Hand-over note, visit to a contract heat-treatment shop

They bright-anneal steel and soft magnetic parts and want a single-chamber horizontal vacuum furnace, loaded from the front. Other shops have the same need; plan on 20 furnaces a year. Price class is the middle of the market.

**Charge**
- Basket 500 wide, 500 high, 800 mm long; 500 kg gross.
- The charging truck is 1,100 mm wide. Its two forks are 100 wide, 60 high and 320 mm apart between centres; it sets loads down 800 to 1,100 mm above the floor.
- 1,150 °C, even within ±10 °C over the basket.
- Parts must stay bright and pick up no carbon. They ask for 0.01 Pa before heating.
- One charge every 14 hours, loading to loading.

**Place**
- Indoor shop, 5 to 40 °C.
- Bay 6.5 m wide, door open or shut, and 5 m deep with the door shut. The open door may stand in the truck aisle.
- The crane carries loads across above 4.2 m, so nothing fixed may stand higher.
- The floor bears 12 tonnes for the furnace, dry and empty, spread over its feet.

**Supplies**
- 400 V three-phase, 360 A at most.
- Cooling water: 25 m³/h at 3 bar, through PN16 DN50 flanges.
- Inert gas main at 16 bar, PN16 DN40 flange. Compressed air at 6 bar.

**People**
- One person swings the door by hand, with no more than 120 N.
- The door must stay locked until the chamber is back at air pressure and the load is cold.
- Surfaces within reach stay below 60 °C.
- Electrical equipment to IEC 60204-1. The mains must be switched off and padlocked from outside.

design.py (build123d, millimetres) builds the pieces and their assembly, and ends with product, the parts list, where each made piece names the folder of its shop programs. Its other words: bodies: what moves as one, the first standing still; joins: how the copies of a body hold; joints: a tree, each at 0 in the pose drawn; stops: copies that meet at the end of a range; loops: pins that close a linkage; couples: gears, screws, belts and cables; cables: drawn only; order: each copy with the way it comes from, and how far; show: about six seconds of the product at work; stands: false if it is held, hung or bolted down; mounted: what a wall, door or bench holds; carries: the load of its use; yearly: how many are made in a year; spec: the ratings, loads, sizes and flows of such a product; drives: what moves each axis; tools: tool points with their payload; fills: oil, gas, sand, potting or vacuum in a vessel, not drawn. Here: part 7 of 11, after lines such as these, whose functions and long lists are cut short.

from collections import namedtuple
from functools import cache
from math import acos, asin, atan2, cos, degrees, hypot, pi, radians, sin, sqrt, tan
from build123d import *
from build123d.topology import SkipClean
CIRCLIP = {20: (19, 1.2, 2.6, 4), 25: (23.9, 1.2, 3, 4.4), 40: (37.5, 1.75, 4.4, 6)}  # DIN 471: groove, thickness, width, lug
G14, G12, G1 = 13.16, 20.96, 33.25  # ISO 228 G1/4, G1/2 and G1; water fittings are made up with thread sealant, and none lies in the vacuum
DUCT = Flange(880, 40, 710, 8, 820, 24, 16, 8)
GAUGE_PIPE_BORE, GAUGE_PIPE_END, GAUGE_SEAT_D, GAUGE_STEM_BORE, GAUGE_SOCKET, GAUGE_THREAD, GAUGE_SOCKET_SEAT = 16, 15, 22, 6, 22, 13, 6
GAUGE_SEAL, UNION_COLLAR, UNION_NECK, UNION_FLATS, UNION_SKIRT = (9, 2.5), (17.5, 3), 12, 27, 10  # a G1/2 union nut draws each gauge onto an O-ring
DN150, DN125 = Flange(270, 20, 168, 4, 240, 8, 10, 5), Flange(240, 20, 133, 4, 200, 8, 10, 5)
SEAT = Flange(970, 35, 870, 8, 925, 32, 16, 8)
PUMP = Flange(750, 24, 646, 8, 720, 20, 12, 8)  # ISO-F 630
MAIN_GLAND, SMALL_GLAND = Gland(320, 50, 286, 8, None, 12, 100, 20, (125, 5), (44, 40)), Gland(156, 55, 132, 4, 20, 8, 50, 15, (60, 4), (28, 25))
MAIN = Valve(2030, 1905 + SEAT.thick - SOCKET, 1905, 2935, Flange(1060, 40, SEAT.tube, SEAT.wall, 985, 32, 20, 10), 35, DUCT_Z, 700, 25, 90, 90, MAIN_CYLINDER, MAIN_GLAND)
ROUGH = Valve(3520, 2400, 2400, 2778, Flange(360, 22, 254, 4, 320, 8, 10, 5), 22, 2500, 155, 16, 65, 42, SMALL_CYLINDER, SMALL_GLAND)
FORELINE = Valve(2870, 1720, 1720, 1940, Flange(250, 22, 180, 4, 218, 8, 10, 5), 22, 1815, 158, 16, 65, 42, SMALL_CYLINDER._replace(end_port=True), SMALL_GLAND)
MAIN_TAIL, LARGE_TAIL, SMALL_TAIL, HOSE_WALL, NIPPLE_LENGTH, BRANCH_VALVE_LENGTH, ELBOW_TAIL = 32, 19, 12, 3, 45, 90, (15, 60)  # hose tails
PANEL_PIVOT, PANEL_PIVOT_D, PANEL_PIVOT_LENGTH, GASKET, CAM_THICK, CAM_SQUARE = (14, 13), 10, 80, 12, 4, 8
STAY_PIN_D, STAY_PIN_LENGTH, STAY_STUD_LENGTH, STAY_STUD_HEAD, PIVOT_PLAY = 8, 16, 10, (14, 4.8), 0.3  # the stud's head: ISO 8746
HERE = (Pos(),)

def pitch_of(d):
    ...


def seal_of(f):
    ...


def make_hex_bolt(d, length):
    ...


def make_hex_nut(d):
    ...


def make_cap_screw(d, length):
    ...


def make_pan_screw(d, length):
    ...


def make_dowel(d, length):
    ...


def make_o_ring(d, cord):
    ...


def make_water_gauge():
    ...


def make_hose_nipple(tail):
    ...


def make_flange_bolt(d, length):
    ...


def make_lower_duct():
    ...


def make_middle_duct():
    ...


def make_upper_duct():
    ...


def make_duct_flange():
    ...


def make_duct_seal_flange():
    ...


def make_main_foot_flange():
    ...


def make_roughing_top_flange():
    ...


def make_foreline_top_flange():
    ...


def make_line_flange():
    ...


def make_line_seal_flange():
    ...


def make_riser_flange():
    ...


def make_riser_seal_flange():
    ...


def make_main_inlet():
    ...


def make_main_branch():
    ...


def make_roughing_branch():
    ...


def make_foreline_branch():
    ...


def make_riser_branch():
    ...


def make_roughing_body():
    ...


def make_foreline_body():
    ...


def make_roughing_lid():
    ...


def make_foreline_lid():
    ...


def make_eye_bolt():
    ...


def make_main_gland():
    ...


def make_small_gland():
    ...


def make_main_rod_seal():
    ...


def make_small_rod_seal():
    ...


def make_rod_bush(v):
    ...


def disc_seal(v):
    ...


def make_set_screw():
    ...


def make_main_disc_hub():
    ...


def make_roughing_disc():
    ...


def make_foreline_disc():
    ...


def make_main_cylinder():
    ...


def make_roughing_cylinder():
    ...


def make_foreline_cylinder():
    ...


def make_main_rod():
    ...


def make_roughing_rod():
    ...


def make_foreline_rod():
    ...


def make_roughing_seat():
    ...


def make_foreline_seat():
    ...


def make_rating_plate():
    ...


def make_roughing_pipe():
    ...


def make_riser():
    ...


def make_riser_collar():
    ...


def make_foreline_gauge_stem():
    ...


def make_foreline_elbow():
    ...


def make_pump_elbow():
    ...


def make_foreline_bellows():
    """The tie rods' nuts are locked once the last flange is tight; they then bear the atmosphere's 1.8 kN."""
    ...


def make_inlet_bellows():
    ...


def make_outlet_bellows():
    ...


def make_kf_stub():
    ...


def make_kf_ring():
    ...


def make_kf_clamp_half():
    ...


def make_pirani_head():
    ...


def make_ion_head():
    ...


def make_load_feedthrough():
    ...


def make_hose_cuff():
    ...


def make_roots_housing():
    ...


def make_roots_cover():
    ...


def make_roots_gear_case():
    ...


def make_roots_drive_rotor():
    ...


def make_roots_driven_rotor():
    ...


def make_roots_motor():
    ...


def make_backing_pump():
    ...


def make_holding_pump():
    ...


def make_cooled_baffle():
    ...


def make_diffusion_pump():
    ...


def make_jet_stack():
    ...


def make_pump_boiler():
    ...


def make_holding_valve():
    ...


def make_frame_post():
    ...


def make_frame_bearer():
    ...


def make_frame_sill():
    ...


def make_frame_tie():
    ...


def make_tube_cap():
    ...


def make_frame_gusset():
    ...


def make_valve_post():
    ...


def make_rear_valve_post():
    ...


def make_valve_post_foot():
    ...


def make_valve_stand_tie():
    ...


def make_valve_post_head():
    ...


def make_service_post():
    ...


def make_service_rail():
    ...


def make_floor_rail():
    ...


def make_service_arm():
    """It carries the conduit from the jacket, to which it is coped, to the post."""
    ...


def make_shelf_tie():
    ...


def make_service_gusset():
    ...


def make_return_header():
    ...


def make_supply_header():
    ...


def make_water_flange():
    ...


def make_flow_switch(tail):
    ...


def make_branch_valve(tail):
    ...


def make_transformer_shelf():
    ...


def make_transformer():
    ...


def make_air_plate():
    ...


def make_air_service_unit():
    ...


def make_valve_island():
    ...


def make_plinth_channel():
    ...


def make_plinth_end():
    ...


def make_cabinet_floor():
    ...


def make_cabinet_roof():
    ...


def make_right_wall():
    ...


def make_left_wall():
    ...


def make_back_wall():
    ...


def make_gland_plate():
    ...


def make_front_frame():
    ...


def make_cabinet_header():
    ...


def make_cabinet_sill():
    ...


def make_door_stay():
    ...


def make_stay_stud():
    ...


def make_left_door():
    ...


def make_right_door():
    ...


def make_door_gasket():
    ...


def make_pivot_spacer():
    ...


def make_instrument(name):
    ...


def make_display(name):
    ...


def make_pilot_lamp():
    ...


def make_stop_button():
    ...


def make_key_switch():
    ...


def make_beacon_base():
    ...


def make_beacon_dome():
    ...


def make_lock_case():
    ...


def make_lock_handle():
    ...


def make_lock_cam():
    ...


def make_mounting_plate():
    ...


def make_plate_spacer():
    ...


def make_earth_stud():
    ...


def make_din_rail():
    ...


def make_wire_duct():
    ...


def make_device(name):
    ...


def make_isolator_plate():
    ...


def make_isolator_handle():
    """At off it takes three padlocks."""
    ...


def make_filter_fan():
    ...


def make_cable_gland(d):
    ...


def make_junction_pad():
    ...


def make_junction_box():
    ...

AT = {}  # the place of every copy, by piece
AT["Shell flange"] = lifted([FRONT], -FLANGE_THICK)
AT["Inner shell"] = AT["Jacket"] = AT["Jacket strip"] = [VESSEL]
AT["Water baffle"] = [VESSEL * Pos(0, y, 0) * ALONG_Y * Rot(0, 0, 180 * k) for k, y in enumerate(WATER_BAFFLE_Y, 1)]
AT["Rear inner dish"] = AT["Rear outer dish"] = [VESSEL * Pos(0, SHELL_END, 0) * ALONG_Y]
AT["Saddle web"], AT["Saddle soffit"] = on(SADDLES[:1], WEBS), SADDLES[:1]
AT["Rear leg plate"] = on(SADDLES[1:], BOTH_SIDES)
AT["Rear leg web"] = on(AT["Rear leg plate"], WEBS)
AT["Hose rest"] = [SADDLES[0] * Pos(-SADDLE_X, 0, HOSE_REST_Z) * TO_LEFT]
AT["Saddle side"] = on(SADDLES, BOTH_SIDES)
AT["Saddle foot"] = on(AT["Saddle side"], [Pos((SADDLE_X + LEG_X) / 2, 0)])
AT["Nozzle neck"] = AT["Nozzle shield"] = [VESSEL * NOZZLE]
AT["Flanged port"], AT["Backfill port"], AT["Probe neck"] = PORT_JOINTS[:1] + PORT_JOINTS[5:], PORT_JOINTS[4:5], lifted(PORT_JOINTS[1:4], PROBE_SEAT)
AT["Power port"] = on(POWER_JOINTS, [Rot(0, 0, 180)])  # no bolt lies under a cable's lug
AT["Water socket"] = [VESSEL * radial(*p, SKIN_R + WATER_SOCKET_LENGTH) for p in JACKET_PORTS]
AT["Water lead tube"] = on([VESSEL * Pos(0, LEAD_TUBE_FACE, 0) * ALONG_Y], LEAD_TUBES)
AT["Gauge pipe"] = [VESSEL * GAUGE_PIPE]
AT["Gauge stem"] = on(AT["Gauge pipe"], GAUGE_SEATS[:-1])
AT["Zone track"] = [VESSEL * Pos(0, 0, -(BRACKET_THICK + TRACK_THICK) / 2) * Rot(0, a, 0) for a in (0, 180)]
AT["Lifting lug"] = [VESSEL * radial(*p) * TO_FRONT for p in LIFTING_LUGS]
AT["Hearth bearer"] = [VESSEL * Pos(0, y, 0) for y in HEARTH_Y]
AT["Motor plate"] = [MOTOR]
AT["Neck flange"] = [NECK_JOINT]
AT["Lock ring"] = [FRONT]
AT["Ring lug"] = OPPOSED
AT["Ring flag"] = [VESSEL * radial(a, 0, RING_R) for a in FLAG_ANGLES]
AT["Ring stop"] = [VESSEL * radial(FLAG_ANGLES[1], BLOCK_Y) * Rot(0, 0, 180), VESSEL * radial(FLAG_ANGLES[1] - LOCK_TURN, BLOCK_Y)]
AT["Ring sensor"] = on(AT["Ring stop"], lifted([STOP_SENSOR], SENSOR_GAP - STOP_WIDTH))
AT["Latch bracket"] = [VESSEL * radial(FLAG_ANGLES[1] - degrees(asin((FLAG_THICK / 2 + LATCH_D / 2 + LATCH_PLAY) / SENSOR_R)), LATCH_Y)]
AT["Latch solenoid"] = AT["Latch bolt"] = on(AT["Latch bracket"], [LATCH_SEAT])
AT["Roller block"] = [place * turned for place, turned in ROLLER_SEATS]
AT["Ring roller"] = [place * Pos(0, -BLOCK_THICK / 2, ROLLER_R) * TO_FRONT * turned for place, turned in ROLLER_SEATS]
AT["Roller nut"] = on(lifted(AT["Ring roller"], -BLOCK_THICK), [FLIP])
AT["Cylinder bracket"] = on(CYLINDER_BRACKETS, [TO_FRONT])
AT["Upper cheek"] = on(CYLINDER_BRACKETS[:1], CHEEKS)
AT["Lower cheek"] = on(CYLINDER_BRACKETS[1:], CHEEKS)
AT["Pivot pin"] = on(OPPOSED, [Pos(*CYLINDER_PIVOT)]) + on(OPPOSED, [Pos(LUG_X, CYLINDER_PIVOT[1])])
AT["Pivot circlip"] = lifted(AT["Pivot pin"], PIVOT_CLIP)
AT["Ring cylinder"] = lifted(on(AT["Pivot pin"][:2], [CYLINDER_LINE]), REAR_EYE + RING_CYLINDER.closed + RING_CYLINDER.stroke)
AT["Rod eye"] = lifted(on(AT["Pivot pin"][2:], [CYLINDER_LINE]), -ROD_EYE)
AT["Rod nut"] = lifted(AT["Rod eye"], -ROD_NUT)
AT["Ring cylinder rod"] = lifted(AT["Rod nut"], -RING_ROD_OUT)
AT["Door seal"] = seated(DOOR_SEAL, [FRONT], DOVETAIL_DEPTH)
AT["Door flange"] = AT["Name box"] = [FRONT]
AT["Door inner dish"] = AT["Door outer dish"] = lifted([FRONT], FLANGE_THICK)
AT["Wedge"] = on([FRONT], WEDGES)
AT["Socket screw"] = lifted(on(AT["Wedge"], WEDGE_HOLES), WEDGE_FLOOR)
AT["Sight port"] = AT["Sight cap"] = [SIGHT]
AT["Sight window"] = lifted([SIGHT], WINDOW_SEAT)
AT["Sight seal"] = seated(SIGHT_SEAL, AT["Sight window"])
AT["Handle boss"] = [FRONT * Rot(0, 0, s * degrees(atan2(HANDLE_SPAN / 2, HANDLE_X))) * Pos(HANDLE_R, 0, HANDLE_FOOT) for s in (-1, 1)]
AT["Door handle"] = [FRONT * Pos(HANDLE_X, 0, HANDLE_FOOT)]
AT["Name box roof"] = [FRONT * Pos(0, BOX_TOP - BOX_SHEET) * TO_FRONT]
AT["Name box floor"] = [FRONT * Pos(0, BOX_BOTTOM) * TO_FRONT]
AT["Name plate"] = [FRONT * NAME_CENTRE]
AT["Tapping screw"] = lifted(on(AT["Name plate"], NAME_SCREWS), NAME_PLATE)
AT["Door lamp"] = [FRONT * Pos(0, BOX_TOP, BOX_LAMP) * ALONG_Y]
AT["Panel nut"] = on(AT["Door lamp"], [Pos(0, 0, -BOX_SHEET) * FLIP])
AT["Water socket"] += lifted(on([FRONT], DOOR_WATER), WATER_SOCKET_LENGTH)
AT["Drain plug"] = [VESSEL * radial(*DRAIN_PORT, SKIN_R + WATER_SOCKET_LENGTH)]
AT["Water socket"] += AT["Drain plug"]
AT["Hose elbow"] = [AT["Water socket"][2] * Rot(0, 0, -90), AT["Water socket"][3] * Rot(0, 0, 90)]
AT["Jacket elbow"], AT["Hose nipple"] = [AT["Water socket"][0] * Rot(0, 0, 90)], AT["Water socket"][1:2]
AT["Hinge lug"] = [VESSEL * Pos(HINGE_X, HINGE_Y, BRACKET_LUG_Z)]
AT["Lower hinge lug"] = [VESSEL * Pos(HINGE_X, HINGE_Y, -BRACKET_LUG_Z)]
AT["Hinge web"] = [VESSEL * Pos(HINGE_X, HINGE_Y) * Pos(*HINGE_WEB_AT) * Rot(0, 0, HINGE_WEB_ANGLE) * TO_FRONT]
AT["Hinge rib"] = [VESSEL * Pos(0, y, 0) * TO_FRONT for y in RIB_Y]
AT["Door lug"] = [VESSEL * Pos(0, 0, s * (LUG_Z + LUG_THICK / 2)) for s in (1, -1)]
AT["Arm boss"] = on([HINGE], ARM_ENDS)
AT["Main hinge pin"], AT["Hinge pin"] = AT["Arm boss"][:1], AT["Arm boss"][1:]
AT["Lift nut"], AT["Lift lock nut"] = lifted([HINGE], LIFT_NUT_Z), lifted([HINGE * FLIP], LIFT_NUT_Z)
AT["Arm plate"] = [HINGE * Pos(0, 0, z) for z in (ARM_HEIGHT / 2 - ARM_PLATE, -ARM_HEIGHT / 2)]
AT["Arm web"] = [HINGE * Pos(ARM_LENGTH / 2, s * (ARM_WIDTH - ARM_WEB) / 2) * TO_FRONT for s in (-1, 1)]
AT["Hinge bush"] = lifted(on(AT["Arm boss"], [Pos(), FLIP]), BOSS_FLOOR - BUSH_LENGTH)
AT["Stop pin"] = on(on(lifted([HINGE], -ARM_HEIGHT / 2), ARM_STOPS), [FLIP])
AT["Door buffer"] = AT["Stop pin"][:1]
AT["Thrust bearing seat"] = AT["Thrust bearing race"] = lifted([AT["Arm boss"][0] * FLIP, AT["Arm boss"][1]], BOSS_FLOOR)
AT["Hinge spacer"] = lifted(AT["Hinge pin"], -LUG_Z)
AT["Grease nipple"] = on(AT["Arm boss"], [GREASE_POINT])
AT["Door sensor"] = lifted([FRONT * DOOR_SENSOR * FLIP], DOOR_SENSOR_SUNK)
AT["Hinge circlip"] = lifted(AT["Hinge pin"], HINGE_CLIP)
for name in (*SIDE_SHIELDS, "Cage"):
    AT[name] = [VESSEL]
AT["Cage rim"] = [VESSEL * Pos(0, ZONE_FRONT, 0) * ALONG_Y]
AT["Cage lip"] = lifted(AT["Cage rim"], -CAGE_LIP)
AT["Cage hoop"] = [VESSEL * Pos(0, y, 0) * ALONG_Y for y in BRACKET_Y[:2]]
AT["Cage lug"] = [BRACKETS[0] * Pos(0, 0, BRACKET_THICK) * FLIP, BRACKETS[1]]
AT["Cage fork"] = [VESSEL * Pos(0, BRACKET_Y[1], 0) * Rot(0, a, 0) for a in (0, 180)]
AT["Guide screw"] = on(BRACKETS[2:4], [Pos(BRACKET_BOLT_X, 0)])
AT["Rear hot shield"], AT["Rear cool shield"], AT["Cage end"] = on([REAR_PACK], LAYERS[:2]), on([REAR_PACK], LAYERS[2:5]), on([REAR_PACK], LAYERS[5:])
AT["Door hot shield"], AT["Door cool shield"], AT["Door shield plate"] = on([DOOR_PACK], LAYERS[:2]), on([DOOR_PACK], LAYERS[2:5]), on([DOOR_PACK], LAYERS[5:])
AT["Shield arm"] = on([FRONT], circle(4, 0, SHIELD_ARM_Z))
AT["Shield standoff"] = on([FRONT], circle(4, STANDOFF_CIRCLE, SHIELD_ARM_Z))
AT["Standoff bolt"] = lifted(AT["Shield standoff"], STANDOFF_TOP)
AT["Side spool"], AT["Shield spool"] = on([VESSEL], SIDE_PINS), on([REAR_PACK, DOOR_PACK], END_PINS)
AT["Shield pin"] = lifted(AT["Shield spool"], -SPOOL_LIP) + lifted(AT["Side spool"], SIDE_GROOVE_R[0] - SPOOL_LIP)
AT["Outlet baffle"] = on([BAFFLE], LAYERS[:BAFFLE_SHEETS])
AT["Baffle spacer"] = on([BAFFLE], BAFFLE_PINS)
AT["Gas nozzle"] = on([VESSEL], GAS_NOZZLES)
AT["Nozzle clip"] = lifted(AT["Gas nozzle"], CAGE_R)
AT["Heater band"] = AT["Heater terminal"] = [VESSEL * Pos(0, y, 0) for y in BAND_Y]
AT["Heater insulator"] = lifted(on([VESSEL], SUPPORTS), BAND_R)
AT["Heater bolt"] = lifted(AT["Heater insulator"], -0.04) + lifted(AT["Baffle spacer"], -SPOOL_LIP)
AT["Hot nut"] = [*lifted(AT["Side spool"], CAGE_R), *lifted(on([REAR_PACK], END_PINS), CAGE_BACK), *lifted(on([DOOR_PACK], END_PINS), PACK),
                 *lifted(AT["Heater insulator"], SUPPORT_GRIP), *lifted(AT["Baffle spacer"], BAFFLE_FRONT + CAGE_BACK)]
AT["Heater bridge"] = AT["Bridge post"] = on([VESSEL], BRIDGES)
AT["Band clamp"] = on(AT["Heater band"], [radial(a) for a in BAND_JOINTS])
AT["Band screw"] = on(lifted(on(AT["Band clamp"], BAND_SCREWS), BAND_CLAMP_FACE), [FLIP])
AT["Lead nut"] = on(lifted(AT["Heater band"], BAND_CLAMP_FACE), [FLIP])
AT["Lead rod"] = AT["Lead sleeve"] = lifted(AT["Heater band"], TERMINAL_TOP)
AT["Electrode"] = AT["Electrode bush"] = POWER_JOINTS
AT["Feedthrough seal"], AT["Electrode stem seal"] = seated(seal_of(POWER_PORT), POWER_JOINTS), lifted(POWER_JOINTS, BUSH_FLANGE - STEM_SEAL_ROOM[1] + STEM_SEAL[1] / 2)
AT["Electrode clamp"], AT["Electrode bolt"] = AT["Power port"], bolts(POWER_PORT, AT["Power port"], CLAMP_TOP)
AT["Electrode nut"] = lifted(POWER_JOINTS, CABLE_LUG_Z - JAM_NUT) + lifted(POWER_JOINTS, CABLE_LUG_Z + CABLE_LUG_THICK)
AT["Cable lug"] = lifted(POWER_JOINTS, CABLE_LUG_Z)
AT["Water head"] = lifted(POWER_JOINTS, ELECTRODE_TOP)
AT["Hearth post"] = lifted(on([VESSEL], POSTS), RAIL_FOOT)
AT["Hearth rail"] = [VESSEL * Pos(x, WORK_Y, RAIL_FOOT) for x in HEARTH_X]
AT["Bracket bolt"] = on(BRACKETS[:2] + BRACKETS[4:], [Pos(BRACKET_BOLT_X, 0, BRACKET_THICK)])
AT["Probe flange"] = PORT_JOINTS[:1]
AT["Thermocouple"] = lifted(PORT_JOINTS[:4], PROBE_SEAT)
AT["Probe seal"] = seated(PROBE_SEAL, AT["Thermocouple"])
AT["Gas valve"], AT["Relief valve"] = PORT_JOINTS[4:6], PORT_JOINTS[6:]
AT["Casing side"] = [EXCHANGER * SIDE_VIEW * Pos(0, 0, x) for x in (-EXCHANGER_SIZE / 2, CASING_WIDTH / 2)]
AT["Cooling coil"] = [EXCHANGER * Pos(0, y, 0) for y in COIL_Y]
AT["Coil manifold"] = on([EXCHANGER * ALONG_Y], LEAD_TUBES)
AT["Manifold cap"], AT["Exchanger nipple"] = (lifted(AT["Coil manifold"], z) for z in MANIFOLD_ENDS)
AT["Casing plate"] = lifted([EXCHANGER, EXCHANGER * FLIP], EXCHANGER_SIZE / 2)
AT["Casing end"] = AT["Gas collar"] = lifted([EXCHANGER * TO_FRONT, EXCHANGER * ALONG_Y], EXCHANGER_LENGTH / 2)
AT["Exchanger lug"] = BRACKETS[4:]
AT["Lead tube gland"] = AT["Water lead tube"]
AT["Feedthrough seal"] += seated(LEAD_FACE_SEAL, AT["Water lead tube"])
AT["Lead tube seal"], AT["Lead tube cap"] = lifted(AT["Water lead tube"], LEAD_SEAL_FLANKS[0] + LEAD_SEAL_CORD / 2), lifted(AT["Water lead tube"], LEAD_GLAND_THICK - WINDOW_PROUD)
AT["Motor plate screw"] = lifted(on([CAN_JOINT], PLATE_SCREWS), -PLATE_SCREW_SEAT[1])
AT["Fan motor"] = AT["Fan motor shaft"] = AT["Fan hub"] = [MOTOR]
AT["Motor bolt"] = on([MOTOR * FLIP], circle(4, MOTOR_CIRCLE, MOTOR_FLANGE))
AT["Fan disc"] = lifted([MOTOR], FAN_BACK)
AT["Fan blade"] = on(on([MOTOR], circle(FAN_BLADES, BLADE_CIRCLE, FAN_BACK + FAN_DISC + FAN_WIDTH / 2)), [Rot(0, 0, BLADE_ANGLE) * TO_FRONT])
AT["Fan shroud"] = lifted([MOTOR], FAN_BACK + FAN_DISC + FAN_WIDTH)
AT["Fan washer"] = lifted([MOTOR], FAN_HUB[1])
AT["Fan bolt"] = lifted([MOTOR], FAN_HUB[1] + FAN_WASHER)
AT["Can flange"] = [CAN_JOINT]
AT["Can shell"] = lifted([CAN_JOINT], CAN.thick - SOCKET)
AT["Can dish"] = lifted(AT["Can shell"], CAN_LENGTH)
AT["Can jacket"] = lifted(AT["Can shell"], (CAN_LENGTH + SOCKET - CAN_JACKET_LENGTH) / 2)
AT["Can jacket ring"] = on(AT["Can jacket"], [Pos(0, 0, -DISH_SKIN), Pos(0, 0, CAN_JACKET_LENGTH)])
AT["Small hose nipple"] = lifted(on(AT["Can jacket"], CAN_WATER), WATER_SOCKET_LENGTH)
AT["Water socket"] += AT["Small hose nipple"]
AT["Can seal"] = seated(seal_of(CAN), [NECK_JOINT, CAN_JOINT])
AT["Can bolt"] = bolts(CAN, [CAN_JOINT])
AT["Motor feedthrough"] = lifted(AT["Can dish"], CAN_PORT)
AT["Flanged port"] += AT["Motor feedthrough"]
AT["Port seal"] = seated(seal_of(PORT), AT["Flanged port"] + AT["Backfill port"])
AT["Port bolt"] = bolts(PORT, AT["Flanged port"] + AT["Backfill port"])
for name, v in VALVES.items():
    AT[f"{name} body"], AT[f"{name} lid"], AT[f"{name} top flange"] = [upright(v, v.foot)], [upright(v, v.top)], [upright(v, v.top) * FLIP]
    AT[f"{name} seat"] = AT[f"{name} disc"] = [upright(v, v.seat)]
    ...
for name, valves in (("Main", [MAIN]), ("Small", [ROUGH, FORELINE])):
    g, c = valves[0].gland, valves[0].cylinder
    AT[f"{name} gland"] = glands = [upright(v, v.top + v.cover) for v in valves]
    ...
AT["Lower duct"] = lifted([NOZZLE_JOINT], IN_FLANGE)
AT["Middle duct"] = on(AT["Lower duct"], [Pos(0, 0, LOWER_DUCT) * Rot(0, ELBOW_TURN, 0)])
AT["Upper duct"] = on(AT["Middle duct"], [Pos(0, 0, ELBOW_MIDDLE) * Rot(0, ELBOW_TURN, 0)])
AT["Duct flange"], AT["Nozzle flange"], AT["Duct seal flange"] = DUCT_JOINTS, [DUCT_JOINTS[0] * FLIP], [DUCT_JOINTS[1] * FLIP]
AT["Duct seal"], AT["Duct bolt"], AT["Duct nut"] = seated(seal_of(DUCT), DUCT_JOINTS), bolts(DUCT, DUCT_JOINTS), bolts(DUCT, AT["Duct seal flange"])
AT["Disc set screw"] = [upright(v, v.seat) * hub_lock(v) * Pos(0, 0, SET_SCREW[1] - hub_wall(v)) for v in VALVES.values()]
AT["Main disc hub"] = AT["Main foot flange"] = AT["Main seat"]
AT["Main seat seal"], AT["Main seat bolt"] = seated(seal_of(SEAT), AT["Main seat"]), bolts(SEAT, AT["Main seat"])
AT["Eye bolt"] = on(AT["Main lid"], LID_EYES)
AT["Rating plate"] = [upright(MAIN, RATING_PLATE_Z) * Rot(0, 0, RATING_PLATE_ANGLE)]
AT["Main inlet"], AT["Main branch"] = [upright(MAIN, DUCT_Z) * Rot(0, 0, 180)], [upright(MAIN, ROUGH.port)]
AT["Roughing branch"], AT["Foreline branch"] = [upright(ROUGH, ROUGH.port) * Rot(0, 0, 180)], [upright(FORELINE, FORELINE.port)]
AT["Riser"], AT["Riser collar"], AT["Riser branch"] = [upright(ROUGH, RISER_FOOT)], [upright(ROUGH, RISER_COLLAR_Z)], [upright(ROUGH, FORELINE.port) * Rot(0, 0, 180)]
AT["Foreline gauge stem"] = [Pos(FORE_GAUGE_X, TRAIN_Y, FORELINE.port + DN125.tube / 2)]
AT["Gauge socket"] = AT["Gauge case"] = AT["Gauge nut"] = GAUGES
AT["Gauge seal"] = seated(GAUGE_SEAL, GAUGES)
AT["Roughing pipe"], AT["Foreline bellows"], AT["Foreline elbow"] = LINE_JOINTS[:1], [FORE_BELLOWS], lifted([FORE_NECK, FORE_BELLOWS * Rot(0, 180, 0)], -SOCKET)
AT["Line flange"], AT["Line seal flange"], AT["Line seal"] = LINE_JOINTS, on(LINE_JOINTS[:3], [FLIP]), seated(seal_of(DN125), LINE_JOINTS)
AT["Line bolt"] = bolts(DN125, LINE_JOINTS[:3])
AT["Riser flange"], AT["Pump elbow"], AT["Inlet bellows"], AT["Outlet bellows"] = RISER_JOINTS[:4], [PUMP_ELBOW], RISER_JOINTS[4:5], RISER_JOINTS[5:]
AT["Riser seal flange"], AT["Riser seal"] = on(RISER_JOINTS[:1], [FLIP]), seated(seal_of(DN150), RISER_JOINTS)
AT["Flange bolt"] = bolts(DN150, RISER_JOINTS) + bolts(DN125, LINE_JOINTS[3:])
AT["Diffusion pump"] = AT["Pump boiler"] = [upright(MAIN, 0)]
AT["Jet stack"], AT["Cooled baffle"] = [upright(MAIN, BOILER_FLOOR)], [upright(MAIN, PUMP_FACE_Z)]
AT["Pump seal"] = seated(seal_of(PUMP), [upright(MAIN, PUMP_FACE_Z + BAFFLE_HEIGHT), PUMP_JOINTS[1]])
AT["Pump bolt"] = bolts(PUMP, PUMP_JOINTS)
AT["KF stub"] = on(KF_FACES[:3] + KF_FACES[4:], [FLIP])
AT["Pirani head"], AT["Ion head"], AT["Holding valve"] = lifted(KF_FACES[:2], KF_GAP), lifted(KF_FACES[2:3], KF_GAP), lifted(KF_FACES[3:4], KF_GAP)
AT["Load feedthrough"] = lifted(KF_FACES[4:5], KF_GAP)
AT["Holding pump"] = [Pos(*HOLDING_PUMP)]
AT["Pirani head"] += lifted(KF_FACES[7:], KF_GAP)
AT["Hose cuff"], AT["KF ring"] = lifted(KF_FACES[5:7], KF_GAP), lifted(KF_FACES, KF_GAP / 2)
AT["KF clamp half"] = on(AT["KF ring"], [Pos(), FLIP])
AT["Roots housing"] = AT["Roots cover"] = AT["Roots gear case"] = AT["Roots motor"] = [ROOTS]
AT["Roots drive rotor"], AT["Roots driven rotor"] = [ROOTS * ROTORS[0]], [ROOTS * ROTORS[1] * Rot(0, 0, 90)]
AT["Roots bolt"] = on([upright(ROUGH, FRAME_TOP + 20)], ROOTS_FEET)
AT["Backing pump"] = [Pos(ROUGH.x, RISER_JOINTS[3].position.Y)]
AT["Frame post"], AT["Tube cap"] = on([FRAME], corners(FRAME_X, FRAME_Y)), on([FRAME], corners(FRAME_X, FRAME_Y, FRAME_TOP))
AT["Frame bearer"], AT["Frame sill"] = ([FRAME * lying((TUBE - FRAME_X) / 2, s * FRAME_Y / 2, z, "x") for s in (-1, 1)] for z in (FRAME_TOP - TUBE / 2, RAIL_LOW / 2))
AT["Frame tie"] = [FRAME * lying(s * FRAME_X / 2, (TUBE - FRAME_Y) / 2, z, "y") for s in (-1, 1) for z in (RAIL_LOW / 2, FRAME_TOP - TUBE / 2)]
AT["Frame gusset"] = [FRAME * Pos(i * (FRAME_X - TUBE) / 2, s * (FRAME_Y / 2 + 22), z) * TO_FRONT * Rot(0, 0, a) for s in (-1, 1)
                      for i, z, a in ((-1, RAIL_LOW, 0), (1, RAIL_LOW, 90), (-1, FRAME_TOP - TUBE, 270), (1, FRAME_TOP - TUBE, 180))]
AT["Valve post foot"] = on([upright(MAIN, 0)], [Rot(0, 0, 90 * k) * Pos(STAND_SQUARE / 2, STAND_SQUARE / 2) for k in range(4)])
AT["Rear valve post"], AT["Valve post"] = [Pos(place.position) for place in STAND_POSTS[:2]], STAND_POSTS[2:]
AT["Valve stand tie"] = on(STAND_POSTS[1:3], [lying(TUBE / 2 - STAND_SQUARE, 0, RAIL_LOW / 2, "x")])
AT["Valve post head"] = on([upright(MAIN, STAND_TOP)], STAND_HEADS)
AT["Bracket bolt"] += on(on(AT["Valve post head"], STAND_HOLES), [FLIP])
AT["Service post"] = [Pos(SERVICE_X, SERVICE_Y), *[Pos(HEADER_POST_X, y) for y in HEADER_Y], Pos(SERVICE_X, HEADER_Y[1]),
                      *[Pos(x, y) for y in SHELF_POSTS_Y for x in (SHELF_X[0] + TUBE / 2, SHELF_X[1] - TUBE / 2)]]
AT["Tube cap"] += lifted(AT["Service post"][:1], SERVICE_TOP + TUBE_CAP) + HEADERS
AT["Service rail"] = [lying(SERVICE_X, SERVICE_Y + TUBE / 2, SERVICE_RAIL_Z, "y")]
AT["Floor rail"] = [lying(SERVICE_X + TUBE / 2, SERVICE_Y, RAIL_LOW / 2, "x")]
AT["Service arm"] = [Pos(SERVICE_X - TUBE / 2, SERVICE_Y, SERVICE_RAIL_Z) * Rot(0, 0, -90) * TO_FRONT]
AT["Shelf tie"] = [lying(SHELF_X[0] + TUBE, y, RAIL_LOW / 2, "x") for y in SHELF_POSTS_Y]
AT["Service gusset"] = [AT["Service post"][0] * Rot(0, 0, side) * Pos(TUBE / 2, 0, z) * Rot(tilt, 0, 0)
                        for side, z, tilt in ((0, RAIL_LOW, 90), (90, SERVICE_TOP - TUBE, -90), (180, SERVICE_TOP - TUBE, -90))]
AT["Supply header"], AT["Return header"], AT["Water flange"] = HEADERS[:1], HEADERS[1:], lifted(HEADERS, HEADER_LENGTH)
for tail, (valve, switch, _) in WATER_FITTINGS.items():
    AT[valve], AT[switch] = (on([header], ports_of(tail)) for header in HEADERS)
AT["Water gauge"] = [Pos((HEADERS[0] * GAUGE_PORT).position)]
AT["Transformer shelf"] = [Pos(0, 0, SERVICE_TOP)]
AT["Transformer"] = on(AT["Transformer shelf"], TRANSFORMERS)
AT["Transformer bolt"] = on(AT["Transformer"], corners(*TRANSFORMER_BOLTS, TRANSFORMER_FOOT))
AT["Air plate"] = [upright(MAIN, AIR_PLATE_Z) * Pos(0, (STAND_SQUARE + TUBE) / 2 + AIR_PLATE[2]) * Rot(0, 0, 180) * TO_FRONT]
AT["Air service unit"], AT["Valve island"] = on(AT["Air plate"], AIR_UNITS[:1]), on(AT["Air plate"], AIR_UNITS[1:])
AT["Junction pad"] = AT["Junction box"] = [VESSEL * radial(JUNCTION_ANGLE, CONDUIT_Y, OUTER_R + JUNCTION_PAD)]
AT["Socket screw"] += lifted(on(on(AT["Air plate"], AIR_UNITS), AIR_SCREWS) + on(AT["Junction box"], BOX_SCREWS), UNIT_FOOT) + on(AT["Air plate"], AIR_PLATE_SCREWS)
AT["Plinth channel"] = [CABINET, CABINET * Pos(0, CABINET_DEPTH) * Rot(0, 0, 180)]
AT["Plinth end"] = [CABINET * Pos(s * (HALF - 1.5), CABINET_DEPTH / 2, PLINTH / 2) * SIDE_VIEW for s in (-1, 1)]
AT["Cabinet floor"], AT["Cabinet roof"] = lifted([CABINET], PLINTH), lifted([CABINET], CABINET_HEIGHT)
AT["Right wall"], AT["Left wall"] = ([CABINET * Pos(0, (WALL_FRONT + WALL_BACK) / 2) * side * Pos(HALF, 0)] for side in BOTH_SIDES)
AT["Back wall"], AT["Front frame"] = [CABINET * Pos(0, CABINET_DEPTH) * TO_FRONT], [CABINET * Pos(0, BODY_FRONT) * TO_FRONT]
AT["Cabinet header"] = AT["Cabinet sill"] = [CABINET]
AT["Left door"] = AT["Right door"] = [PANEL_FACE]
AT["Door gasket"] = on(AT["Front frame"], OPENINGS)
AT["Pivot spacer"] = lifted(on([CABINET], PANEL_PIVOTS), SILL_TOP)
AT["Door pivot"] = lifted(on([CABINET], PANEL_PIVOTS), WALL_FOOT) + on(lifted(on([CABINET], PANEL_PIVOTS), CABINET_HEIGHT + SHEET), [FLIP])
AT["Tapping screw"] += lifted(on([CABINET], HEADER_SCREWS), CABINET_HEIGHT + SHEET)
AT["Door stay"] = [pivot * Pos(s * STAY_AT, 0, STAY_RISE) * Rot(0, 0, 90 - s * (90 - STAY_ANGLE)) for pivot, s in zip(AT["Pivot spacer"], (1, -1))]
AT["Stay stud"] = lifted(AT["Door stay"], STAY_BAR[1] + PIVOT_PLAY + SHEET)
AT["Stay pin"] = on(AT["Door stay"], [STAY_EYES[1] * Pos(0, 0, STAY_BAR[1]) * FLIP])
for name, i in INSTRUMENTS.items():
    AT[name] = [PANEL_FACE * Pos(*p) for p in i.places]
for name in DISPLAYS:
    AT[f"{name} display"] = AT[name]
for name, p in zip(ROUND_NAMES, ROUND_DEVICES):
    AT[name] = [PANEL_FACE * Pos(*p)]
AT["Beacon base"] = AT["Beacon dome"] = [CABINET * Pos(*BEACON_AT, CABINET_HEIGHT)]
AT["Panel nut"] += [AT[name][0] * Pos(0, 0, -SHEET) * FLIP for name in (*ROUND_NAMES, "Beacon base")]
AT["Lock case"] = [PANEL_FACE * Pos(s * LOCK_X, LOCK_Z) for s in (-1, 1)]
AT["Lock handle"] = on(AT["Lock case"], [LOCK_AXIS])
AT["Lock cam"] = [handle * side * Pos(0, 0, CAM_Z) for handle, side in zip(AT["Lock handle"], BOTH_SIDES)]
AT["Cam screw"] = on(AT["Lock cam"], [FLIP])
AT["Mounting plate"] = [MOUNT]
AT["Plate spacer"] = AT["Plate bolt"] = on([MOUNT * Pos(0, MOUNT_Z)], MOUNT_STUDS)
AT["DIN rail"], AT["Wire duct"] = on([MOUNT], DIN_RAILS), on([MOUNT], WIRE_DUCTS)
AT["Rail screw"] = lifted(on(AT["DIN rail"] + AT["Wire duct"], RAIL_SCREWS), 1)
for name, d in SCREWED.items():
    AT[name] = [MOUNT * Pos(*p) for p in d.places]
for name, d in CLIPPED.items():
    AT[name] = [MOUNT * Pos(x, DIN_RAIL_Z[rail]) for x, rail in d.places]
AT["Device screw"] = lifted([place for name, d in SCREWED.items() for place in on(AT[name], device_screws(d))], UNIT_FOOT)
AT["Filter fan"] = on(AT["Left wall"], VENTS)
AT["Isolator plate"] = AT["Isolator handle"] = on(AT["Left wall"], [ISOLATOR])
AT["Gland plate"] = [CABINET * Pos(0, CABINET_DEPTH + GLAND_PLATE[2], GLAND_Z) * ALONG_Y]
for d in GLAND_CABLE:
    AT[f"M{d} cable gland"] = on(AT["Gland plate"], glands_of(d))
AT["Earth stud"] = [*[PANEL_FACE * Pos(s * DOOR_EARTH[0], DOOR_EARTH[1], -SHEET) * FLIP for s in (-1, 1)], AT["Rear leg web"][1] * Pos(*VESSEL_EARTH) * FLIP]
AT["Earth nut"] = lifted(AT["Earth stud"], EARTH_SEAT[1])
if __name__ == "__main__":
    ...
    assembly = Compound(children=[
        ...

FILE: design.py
        AT["Main lid seal"][0] * make_o_ring(*seal_of(MAIN.lid)),  # Main lid seal-1
        AT["Main disc seal"][0] * make_o_ring(*disc_seal(MAIN)),  # Main disc seal-1
        AT["Main cylinder"][0] * make_main_cylinder(),  # Main cylinder-1
        AT["Main rod"][0] * make_main_rod(),  # Main rod-1
        AT["Roughing body"][0] * make_roughing_body(),  # Roughing body-1
        AT["Roughing lid"][0] * make_roughing_lid(),  # Roughing lid-1
        AT["Roughing top flange"][0] * make_roughing_top_flange(),  # Roughing top flange-1
        AT["Roughing seat"][0] * make_roughing_seat(),  # Roughing seat-1
        AT["Roughing disc"][0] * make_roughing_disc(),  # Roughing disc-1
        AT["Roughing lid seal"][0] * make_o_ring(*seal_of(ROUGH.lid)),  # Roughing lid seal-1
        AT["Roughing disc seal"][0] * make_o_ring(*disc_seal(ROUGH)),  # Roughing disc seal-1
        AT["Roughing cylinder"][0] * make_roughing_cylinder(),  # Roughing cylinder-1
        AT["Roughing rod"][0] * make_roughing_rod(),  # Roughing rod-1
        AT["Foreline body"][0] * make_foreline_body(),  # Foreline body-1
        AT["Foreline lid"][0] * make_foreline_lid(),  # Foreline lid-1
        AT["Foreline top flange"][0] * make_foreline_top_flange(),  # Foreline top flange-1

        AT["Foreline seat"][0] * make_foreline_seat(),  # Foreline seat-1
        AT["Foreline disc"][0] * make_foreline_disc(),  # Foreline disc-1
        AT["Foreline lid seal"][0] * make_o_ring(*seal_of(FORELINE.lid)),  # Foreline lid seal-1
        AT["Foreline disc seal"][0] * make_o_ring(*disc_seal(FORELINE)),  # Foreline disc seal-1
        AT["Foreline cylinder"][0] * make_foreline_cylinder(),  # Foreline cylinder-1
        AT["Foreline rod"][0] * make_foreline_rod(),  # Foreline rod-1
        AT["Main gland"][0] * make_main_gland(),  # Main gland-1
        AT["Main gland seal"][0] * make_o_ring(*MAIN_GLAND.seal),  # Main gland seal-1
        AT["Main rod seal"][0] * make_main_rod_seal(),  # Main rod seal-1
        AT["Main rod bush"][0] * make_rod_bush(MAIN),  # Main rod bush-1
        *[place * make_hex_bolt(12, 65) for place in AT["Main gland bolt"]],  # Main gland bolt
        *[place * make_cap_screw(16, 55) for place in AT["Main cylinder screw"]],  # Main cylinder screw
        *[place * make_hex_bolt(20, 100) for place in AT["Main lid bolt"]],  # Main lid bolt
        *[place * make_small_gland() for place in AT["Small gland"]],  # Small gland
        *[place * make_o_ring(*SMALL_GLAND.seal) for place in AT["Small gland seal"]],  # Small gland seal
        *[place * make_small_rod_seal() for place in AT["Small rod seal"]],  # Small rod seal
        *[place * make_rod_bush(ROUGH) for place in AT["Small rod bush"]],  # Small rod bush
        *[place * make_hex_bolt(8, 65) for place in AT["Small gland bolt"]],  # Small gland bolt
        *[place * make_cap_screw(10, 35) for place in AT["Small cylinder screw"]],  # Small cylinder screw
        *[place * make_hex_bolt(10, 40) for place in AT["Small lid bolt"]],  # Small lid bolt
        AT["Lower duct"][0] * make_lower_duct(),  # Lower duct-1
        AT["Middle duct"][0] * make_middle_duct(),  # Middle duct-1
        AT["Upper duct"][0] * make_upper_duct(),  # Upper duct-1
        *[place * make_duct_flange() for place in AT["Duct flange"]],  # Duct flange
        AT["Duct seal flange"][0] * make_duct_seal_flange(),  # Duct seal flange-1
        *[place * make_o_ring(*seal_of(DUCT)) for place in AT["Duct seal"]],  # Duct seal
        *[place * make_hex_bolt(16, 110) for place in AT["Duct bolt"]],  # Duct bolt
        *[place * make_hex_nut(16) for place in AT["Duct nut"]],  # Duct nut
        AT["Main disc hub"][0] * make_main_disc_hub(),  # Main disc hub-1
        AT["Main foot flange"][0] * make_main_foot_flange(),  # Main foot flange-1
        AT["Main seat seal"][0] * make_o_ring(*seal_of(SEAT)),  # Main seat seal-1
        *[place * make_hex_bolt(16, 55) for place in AT["Main seat bolt"]],  # Main seat bolt
        *[place * make_eye_bolt() for place in AT["Eye bolt"]],  # Eye bolt
        AT["Rating plate"][0] * make_rating_plate(),  # Rating plate-1
        AT["Main inlet"][0] * make_main_inlet(),  # Main inlet-1
        AT["Main branch"][0] * make_main_branch(),  # Main branch-1
        AT["Roughing branch"][0] * make_roughing_branch(),  # Roughing branch-1
        AT["Foreline branch"][0] * make_foreline_branch(),  # Foreline branch-1
        AT["Riser"][0] * make_riser(),  # Riser-1
        AT["Riser collar"][0] * make_riser_collar(),  # Riser collar-1
        AT["Riser branch"][0] * make_riser_branch(),  # Riser branch-1
        AT["Foreline gauge stem"][0] * make_foreline_gauge_stem(),  # Foreline gauge stem-1
        AT["Roughing pipe"][0] * make_roughing_pipe(),  # Roughing pipe-1
        AT["Foreline bellows"][0] * make_foreline_bellows(),  # Foreline bellows-1
        *[place * make_foreline_elbow() for place in AT["Foreline elbow"]],  # Foreline elbow
        *[place * make_line_flange() for place in AT["Line flange"]],  # Line flange
        *[place * make_line_seal_flange() for place in AT["Line seal flange"]],  # Line seal flange
        *[place * make_o_ring(*seal_of(DN125)) for place in AT["Line seal"]],  # Line seal
        *[place * make_hex_bolt(10, 50) for place in AT["Line bolt"]],  # Line bolt
        *[place * make_riser_flange() for place in AT["Riser flange"]],  # Riser flange
        AT["Riser seal flange"][0] * make_riser_seal_flange(),  # Riser seal flange-1
        AT["Pump elbow"][0] * make_pump_elbow(),  # Pump elbow-1
        AT["Inlet bellows"][0] * make_inlet_bellows(),  # Inlet bellows-1
        AT["Outlet bellows"][0] * make_outlet_bellows(),  # Outlet bellows-1
        *[place * make_o_ring(*seal_of(DN150)) for place in AT["Riser seal"]],  # Riser seal
        *[place * make_hex_bolt(10, 35) for place in AT["Flange bolt"]],  # Flange bolt
        AT["Diffusion pump"][0] * make_diffusion_pump(),  # Diffusion pump-1
        AT["Pump boiler"][0] * make_pump_boiler(),  # Pump boiler-1
        AT["Jet stack"][0] * make_jet_stack(),  # Jet stack-1
        AT["Cooled baffle"][0] * make_cooled_baffle(),  # Cooled baffle-1
        *[place * make_o_ring(*seal_of(PUMP)) for place in AT["Pump seal"]],  # Pump seal
        *[place * make_hex_bolt(12, 40) for place in AT["Pump bolt"]],  # Pump bolt
        *[place * make_kf_stub() for place in AT["KF stub"]],  # KF stub
        *[place * make_kf_ring() for place in AT["KF ring"]],  # KF ring
        *[place * make_kf_clamp_half() for place in AT["KF clamp half"]],  # KF clamp half
        *[place * make_pirani_head() for place in AT["Pirani head"]],  # Pirani head
        AT["Ion head"][0] * make_ion_head(),  # Ion head-1
        AT["Load feedthrough"][0] * make_load_feedthrough(),  # Load feedthrough-1
        AT["Holding valve"][0] * make_holding_valve(),  # Holding valve-1
        AT["Holding pump"][0] * make_holding_pump(),  # Holding pump-1
        *[place * make_hose_cuff() for place in AT["Hose cuff"]],  # Hose cuff
        AT["Roots housing"][0] * make_roots_housing(),  # Roots housing-1
        AT["Roots cover"][0] * make_roots_cover(),  # Roots cover-1
        AT["Roots gear case"][0] * make_roots_gear_case(),  # Roots gear case-1
        AT["Roots motor"][0] * make_roots_motor(),  # Roots motor-1
        AT["Roots drive rotor"][0] * make_roots_drive_rotor(),  # Roots drive rotor-1
        AT["Roots driven rotor"][0] * make_roots_driven_rotor(),  # Roots driven rotor-1
        *[place * make_flange_bolt(12, 35) for place in AT["Roots bolt"]],  # Roots bolt
        *[place * make_set_screw() for place in AT["Disc set screw"]],  # Disc set screw
        AT["Backing pump"][0] * make_backing_pump(),  # Backing pump-1
        *[place * make_frame_post() for place in AT["Frame post"]],  # Frame post
        *[place * make_tube_cap() for place in AT["Tube cap"]],  # Tube cap
        *[place * make_frame_bearer() for place in AT["Frame bearer"]],  # Frame bearer
        *[place * make_frame_sill() for place in AT["Frame sill"]],  # Frame sill
        *[place * make_frame_tie() for place in AT["Frame tie"]],  # Frame tie
        *[place * make_frame_gusset() for place in AT["Frame gusset"]],  # Frame gusset
        *[place * make_valve_post() for place in AT["Valve post"]],  # Valve post
        *[place * make_rear_valve_post() for place in AT["Rear valve post"]],  # Rear valve post
        *[place * make_valve_post_foot() for place in AT["Valve post foot"]],  # Valve post foot
        *[place * make_valve_stand_tie() for place in AT["Valve stand tie"]],  # Valve stand tie
        *[place * make_valve_post_head() for place in AT["Valve post head"]],  # Valve post head
        *[place * make_service_post() for place in AT["Service post"]],  # Service post
        AT["Service rail"][0] * make_service_rail(),  # Service rail-1
        AT["Floor rail"][0] * make_floor_rail(),  # Floor rail-1
        AT["Service arm"][0] * make_service_arm(),  # Service arm-1
        *[place * make_shelf_tie() for place in AT["Shelf tie"]],  # Shelf tie
        *[place * make_service_gusset() for place in AT["Service gusset"]],  # Service gusset
        AT["Supply header"][0] * make_supply_header(),  # Supply header-1
        AT["Return header"][0] * make_return_header(),  # Return header-1
        *[place * make_water_flange() for place in AT["Water flange"]],  # Water flange
        AT["Exchanger valve"][0] * make_branch_valve(MAIN_TAIL),  # Exchanger valve-1
        AT["Branch valve"][0] * make_branch_valve(LARGE_TAIL),  # Branch valve-1
        *[place * make_branch_valve(SMALL_TAIL) for place in AT["Small branch valve"]],  # Small branch valve
        *[place * make_hose_nipple(SMALL_TAIL) for place in AT["Small hose nipple"]],  # Small hose nipple
        AT["Exchanger flow switch"][0] * make_flow_switch(MAIN_TAIL),  # Exchanger flow switch-1
        AT["Flow switch"][0] * make_flow_switch(LARGE_TAIL),  # Flow switch-1
        *[place * make_flow_switch(SMALL_TAIL) for place in AT["Small flow switch"]],  # Small flow switch
        AT["Water gauge"][0] * make_water_gauge(),  # Water gauge-1
        AT["Transformer shelf"][0] * make_transformer_shelf(),  # Transformer shelf-1
        *[place * make_transformer() for place in AT["Transformer"]],  # Transformer
        *[place * make_hex_bolt(12, 25) for place in AT["Transformer bolt"]],  # Transformer bolt
        AT["Air plate"][0] * make_air_plate(),  # Air plate-1
        AT["Air service unit"][0] * make_air_service_unit(),  # Air service unit-1
        AT["Valve island"][0] * make_valve_island(),  # Valve island-1
        AT["Junction pad"][0] * make_junction_pad(),  # Junction pad-1
        AT["Junction box"][0] * make_junction_box(),  # Junction box-1
        *[place * make_plinth_channel() for place in AT["Plinth channel"]],  # Plinth channel
        *[place * make_plinth_end() for place in AT["Plinth end"]],  # Plinth end
        AT["Cabinet floor"][0] * make_cabinet_floor(),  # Cabinet floor-1
        AT["Cabinet roof"][0] * make_cabinet_roof(),  # Cabinet roof-1
        AT["Right wall"][0] * make_right_wall(),  # Right wall-1
        AT["Left wall"][0] * make_left_wall(),  # Left wall-1
        AT["Back wall"][0] * make_back_wall(),  # Back wall-1
        AT["Front frame"][0] * make_front_frame(),  # Front frame-1
        AT["Cabinet header"][0] * make_cabinet_header(),  # Cabinet header-1
        AT["Cabinet sill"][0] * make_cabinet_sill(),  # Cabinet sill-1
        AT["Left door"][0] * make_left_door(),  # Left door-1
        AT["Right door"][0] * make_right_door(),  # Right door-1
        *[place * make_door_gasket() for place in AT["Door gasket"]],  # Door gasket
        *[place * make_pivot_spacer() for place in AT["Pivot spacer"]],  # Pivot spacer
        *[place * make_door_stay() for place in AT["Door stay"]],  # Door stay
        *[place * make_stay_stud() for place in AT["Stay stud"]],  # Stay stud
        *[place * make_dowel(STAY_PIN_D, STAY_PIN_LENGTH) for place in AT["Stay pin"]],  # Stay pin
        *[place * make_dowel(PANEL_PIVOT_D, PANEL_PIVOT_LENGTH) for place in AT["Door pivot"]],  # Door pivot
        AT["Touch screen"][0] * make_instrument("Touch screen"),  # Touch screen-1
        AT["Touch screen display"][0] * make_display("Touch screen"),  # Touch screen display-1
        AT["Programmer"][0] * make_instrument("Programmer"),  # Programmer-1
        AT["Programmer display"][0] * make_display("Programmer"),  # Programmer display-1
        *[place * make_instrument("Panel meter") for place in AT["Panel meter"]],  # Panel meter
        *[place * make_display("Panel meter") for place in AT["Panel meter display"]],  # Panel meter display
        AT["Vacuum meter"][0] * make_instrument("Vacuum meter"),  # Vacuum meter-1
        AT["Vacuum meter display"][0] * make_display("Vacuum meter"),  # Vacuum meter display-1
        AT["Recorder"][0] * make_instrument("Recorder"),  # Recorder-1
        AT["Recorder display"][0] * make_display("Recorder"),  # Recorder display-1
        *[place * make_instrument("Zone controller") for place in AT["Zone controller"]],  # Zone controller
        AT["Hour counter"][0] * make_instrument("Hour counter"),  # Hour counter-1
        AT["Process timer"][0] * make_instrument("Process timer"),  # Process timer-1
        AT["Process timer display"][0] * make_display("Process timer"),  # Process timer display-1
        AT["Limit controller"][0] * make_instrument("Limit controller"),  # Limit controller-1
        AT["Red lamp"][0] * make_pilot_lamp(),  # Red lamp-1
        AT["Yellow lamp"][0] * make_pilot_lamp(),  # Yellow lamp-1
        AT["Green lamp"][0] * make_pilot_lamp(),  # Green lamp-1
        AT["Stop button"][0] * make_stop_button(),  # Stop button-1
        AT["Key switch"][0] * make_key_switch(),  # Key switch-1
        AT["Beacon base"][0] * make_beacon_base(),  # Beacon base-1
        AT["Beacon dome"][0] * make_beacon_dome(),  # Beacon dome-1
        *[place * make_lock_case() for place in AT["Lock case"]],  # Lock case
        *[place * make_lock_handle() for place in AT["Lock handle"]],  # Lock handle
        *[place * make_lock_cam() for place in AT["Lock cam"]],  # Lock cam
        *[place * make_pan_screw(5, 12) for place in AT["Cam screw"]],  # Cam screw
        AT["Mounting plate"][0] * make_mounting_plate(),  # Mounting plate-1
        *[place * make_plate_spacer() for place in AT["Plate spacer"]],  # Plate spacer
        *[place * make_hex_bolt(8, 16) for place in AT["Plate bolt"]],  # Plate bolt
        *[place * make_din_rail() for place in AT["DIN rail"]],  # DIN rail
        *[place * make_wire_duct() for place in AT["Wire duct"]],  # Wire duct
        *[place * make_pan_screw(5, 8) for place in AT["Rail screw"]],  # Rail screw
        AT["Main breaker"][0] * make_device("Main breaker"),  # Main breaker-1
        AT["Isolator plate"][0] * make_isolator_plate(),  # Isolator plate-1

        AT["Isolator handle"][0] * make_isolator_handle(),  # Isolator handle-1
        AT["Heater contactor"][0] * make_device("Heater contactor"),  # Heater contactor-1
        *[place * make_device("Thyristor controller") for place in AT["Thyristor controller"]],  # Thyristor controller
        AT["Fan inverter"][0] * make_device("Fan inverter"),  # Fan inverter-1
        AT["PLC"][0] * make_device("PLC"),  # PLC-1
        AT["Power supply"][0] * make_device("Power supply"),  # Power supply-1
        AT["Safety relay"][0] * make_device("Safety relay"),  # Safety relay-1
        AT["Control transformer"][0] * make_device("Control transformer"),  # Control transformer-1
        AT["Heat relay"][0] * make_device("Heat relay"),  # Heat relay-1
        *[place * make_device("Motor breaker") for place in AT["Motor breaker"]],  # Motor breaker
        *[place * make_device("Pump contactor") for place in AT["Pump contactor"]],  # Pump contactor
        AT["Terminal row"][0] * make_device("Terminal row"),  # Terminal row-1
        AT["Earth block"][0] * make_device("Earth block"),  # Earth block-1
        *[place * make_earth_stud() for place in AT["Earth stud"]],  # Earth stud
        *[place * make_hex_nut(6) for place in AT["Earth nut"]],  # Earth nut
        *[place * make_cap_screw(6, 10) for place in AT["Device screw"]],  # Device screw
        *[place * make_filter_fan() for place in AT["Filter fan"]],  # Filter fan
        AT["Gland plate"][0] * make_gland_plate(),  # Gland plate-1
        *[place * make_cable_gland(16) for place in AT["M16 cable gland"]],  # M16 cable gland
        *[place * make_cable_gland(20) for place in AT["M20 cable gland"]],  # M20 cable gland
        *[place * make_cable_gland(25) for place in AT["M25 cable gland"]],  # M25 cable gland
        *[place * make_cable_gland(32) for place in AT["M32 cable gland"]],  # M32 cable gland
        *[place * make_cable_gland(40) for place in AT["M40 cable gland"]],  # M40 cable gland
        *[place * make_cable_gland(60) for place in AT["M60 cable gland"]],  # M60 cable gland
    ])

GREY, RED, PANEL, BLACK = "#d2d5d6 paint", "#e0321e paint", "#a2a5b2 paint", "#26282e paint"
S235, S355, P355, C45, DC01 = "mild steel S235", "structural steel S355", "pressure vessel steel P355", "steel C45", "steel DC01"
SS, MO, ALUMINA = "stainless steel 304", "molybdenum", "ceramic Al2O3"
BARE = {SS: "stainless", MO: "stainless", C45: "steel", ALUMINA: "white ceramic", "copper": "copper", "bronze CuSn12": "bronze"}
X, Y, Z, LEFT, FORE, DOWN = (1, 0, 0), (0, 1, 0), (0, 0, 1), (-1, 0, 0), (0, -1, 0), (0, 0, -1)
PIECES, JOINS, ORDER, BODIES, JOINTS, STOPS, LOOPS, COUPLES, DRIVES, MOUNTED = {}, [], [], {"frame": []}, [], [], [], [], [], []


def made(material, *names, finish=None, **more):
    for name in names:
        PIECES[name] = {"folder": name.lower().replace(" ", "_"), "material": material, "finish": finish or BARE.get(material, GREY), **more}


def bought(name, what, material=None, finish=None, grams=None, **more):
    given = {"material": material, "finish": finish, "grams": grams}
    PIECES[name] = {"bought": what, **{key: value for key, value in given.items() if value}, **more}


def o_ring(name, seal, rubber="rubber FKM"):
    bought(name, f"ORING {seal[0]:g}x{seal[1]:g}", rubber)


def circlip(name, d):
    bought(name, f"shaft circlip DIN 471 {d} x {CIRCLIP[d][1]}", "spring steel", "blackened steel")


def thread(male, d, z0, z1, at=HERE, pitch=None):
    return [{"male": male, "d": d, "pitch": pitch or pitch_of(d), "from": point(p, z=z0), "to": point(p, z=z1)} for p in at]


def point(place, x=0, y=0, z=0):
    return [round(v, 3) for v in (place * Pos(x, y, z)).position]


def way(place, sign=1):
    return tuple(round(sign * v, 6) + 0.0 for v in place.z_axis.direction)


def copies(*names):
    """Copies by name: a piece stands for all of its copies, (piece, first, last) for some."""
    found = []
    for name in names:
        if isinstance(name, tuple):
            found += [f"{name[0]}-{k}" for k in range(name[1], name[2] + 1)]
        else:
            found += [f"{name}-{k + 1}" for k in range(len(AT[name]))] if name in AT else [name]
    return found


def join(kind, first, *others):
    """Joins the copies of first to those of each other piece, shared out in their order."""
    for other in others:
        a, b = copies(first), copies(other)
        count = max(len(a), len(b))
        JOINS.extend([a[k * len(a) // count], b[k * len(b) // count], kind] for k in range(count))


def weld(first, *others):
    join("weld", first, *others)


def put(name, start=None, travel=100, **more):
    """The steps that bring copies in from a direction, or each along its own axis (1 or -1)."""
    names = copies(*name) if isinstance(name, list) else copies(name)
    if start is None:
        return [{"put": names, **more}]
    steps = {}
    for copy in names:
        piece, _, number = copy.rpartition("-")
        steps.setdefault(way(AT[piece][int(number) - 1], start) if start in (1, -1) else start, []).append(copy)
    return [{"put": some, "from": list(side), "travel": travel, **more} for side, some in steps.items()]


def from_side(name, lift, centres, reach=160):
    """Bolts or nuts round a pipe: each is brought in from outside its bolt circle, then along its axis."""
    steps = []
    for copy in copies(name):
        piece, _, number = copy.rpartition("-")
        place = AT[piece][int(number) - 1]
        axis = place.z_axis.direction
        away = min((place.position - centre.position for centre in centres), key=abs)
        moves = (axis * lift, (away - axis * away.dot(axis)).normalized() * reach)
        steps += put(copy, path=[[round(v, 3) for v in move] for move in moves])
    return steps


def group(name, steps, start=None, travel=100, **more):
    return [{"group": name, "steps": steps}, *put("@" + name, start, travel, **more)]


# Vessel: arc-welded. Once the jacket is closed, each opening is bored through both walls in line. Its neck is welded to the inner wall from inside,
# right through and with 309L filler, so that the weld can be seen and mended there; the evacuated vessel is then leak-tested with helium in the jacket.
made(P355, "Shell flange", "Jacket", "Jacket strip", "Rear outer dish", "Nozzle neck", "Flanged port", "Backfill port", "Motor plate", "Neck flange")
made(SS, "Power port", finish=GREY)  # non-magnetic, so that the electrode's 2000 A do not heat it
made(SS, "Inner shell", "Rear inner dish", "Nozzle shield", "Probe neck", "Zone track", "Hearth bearer", "Gauge stem")
made(SS, "Gauge socket", threads=thread(True, G12, 0, -GAUGE_THREAD))
made(S355, "Lifting lug", "Hinge rib")
made(S235, "Water baffle", finish="steel")
made(S235, "Saddle web", "Saddle side", "Saddle soffit", "Saddle foot", "Rear leg web", "Rear leg plate", "Hose rest", "Water socket", "Gauge pipe")
GAUGE = "contact pressure gauge 100, flat-faced collar and union nut G1/2 below"
bought("Gauge case", GAUGE, SS, "light grey paint", 615)
bought("Gauge nut", GAUGE, SS, "stainless", 42, threads=thread(False, G12, -UNION_SKIRT, UNION_COLLAR[1]))
o_ring("Gauge seal", GAUGE_SEAL)
weld("Inner shell", "Shell flange", "Rear inner dish", "Water baffle", "Zone track", "Hearth bearer", "Nozzle shield")
weld("Jacket", "Shell flange", "Rear outer dish", "Saddle web", "Rear leg web", ("Water socket", 1, 2), "Water socket-5", "Lifting lug")
weld("Jacket strip", "Jacket", "Shell flange", "Rear outer dish")
for wall in ("Inner shell", "Jacket"):
    weld(wall, "Nozzle neck", ("Flanged port", 1, 3), "Backfill port", "Probe neck", "Power port", "Gauge pipe", "KF stub-4")
for wall in ("Rear inner dish", "Rear outer dish"):
    weld(wall, "Neck flange", "Water lead tube")
weld("Gauge stem", "Gauge pipe", ("Gauge socket", 1, 4))
weld("Gauge pipe", "Gauge socket-5")
weld("Saddle side", "Saddle foot")
for web in copies("Saddle web"):
    weld(web, ("Saddle side", 1, 2), ("Saddle foot", 1, 2), "Saddle soffit")
weld("Rear leg web", ("Saddle side", 3, 4), ("Saddle foot", 3, 4), "Rear leg plate")
weld("Hose rest", "Saddle side-2")
MOUNTED += copies("Saddle foot")
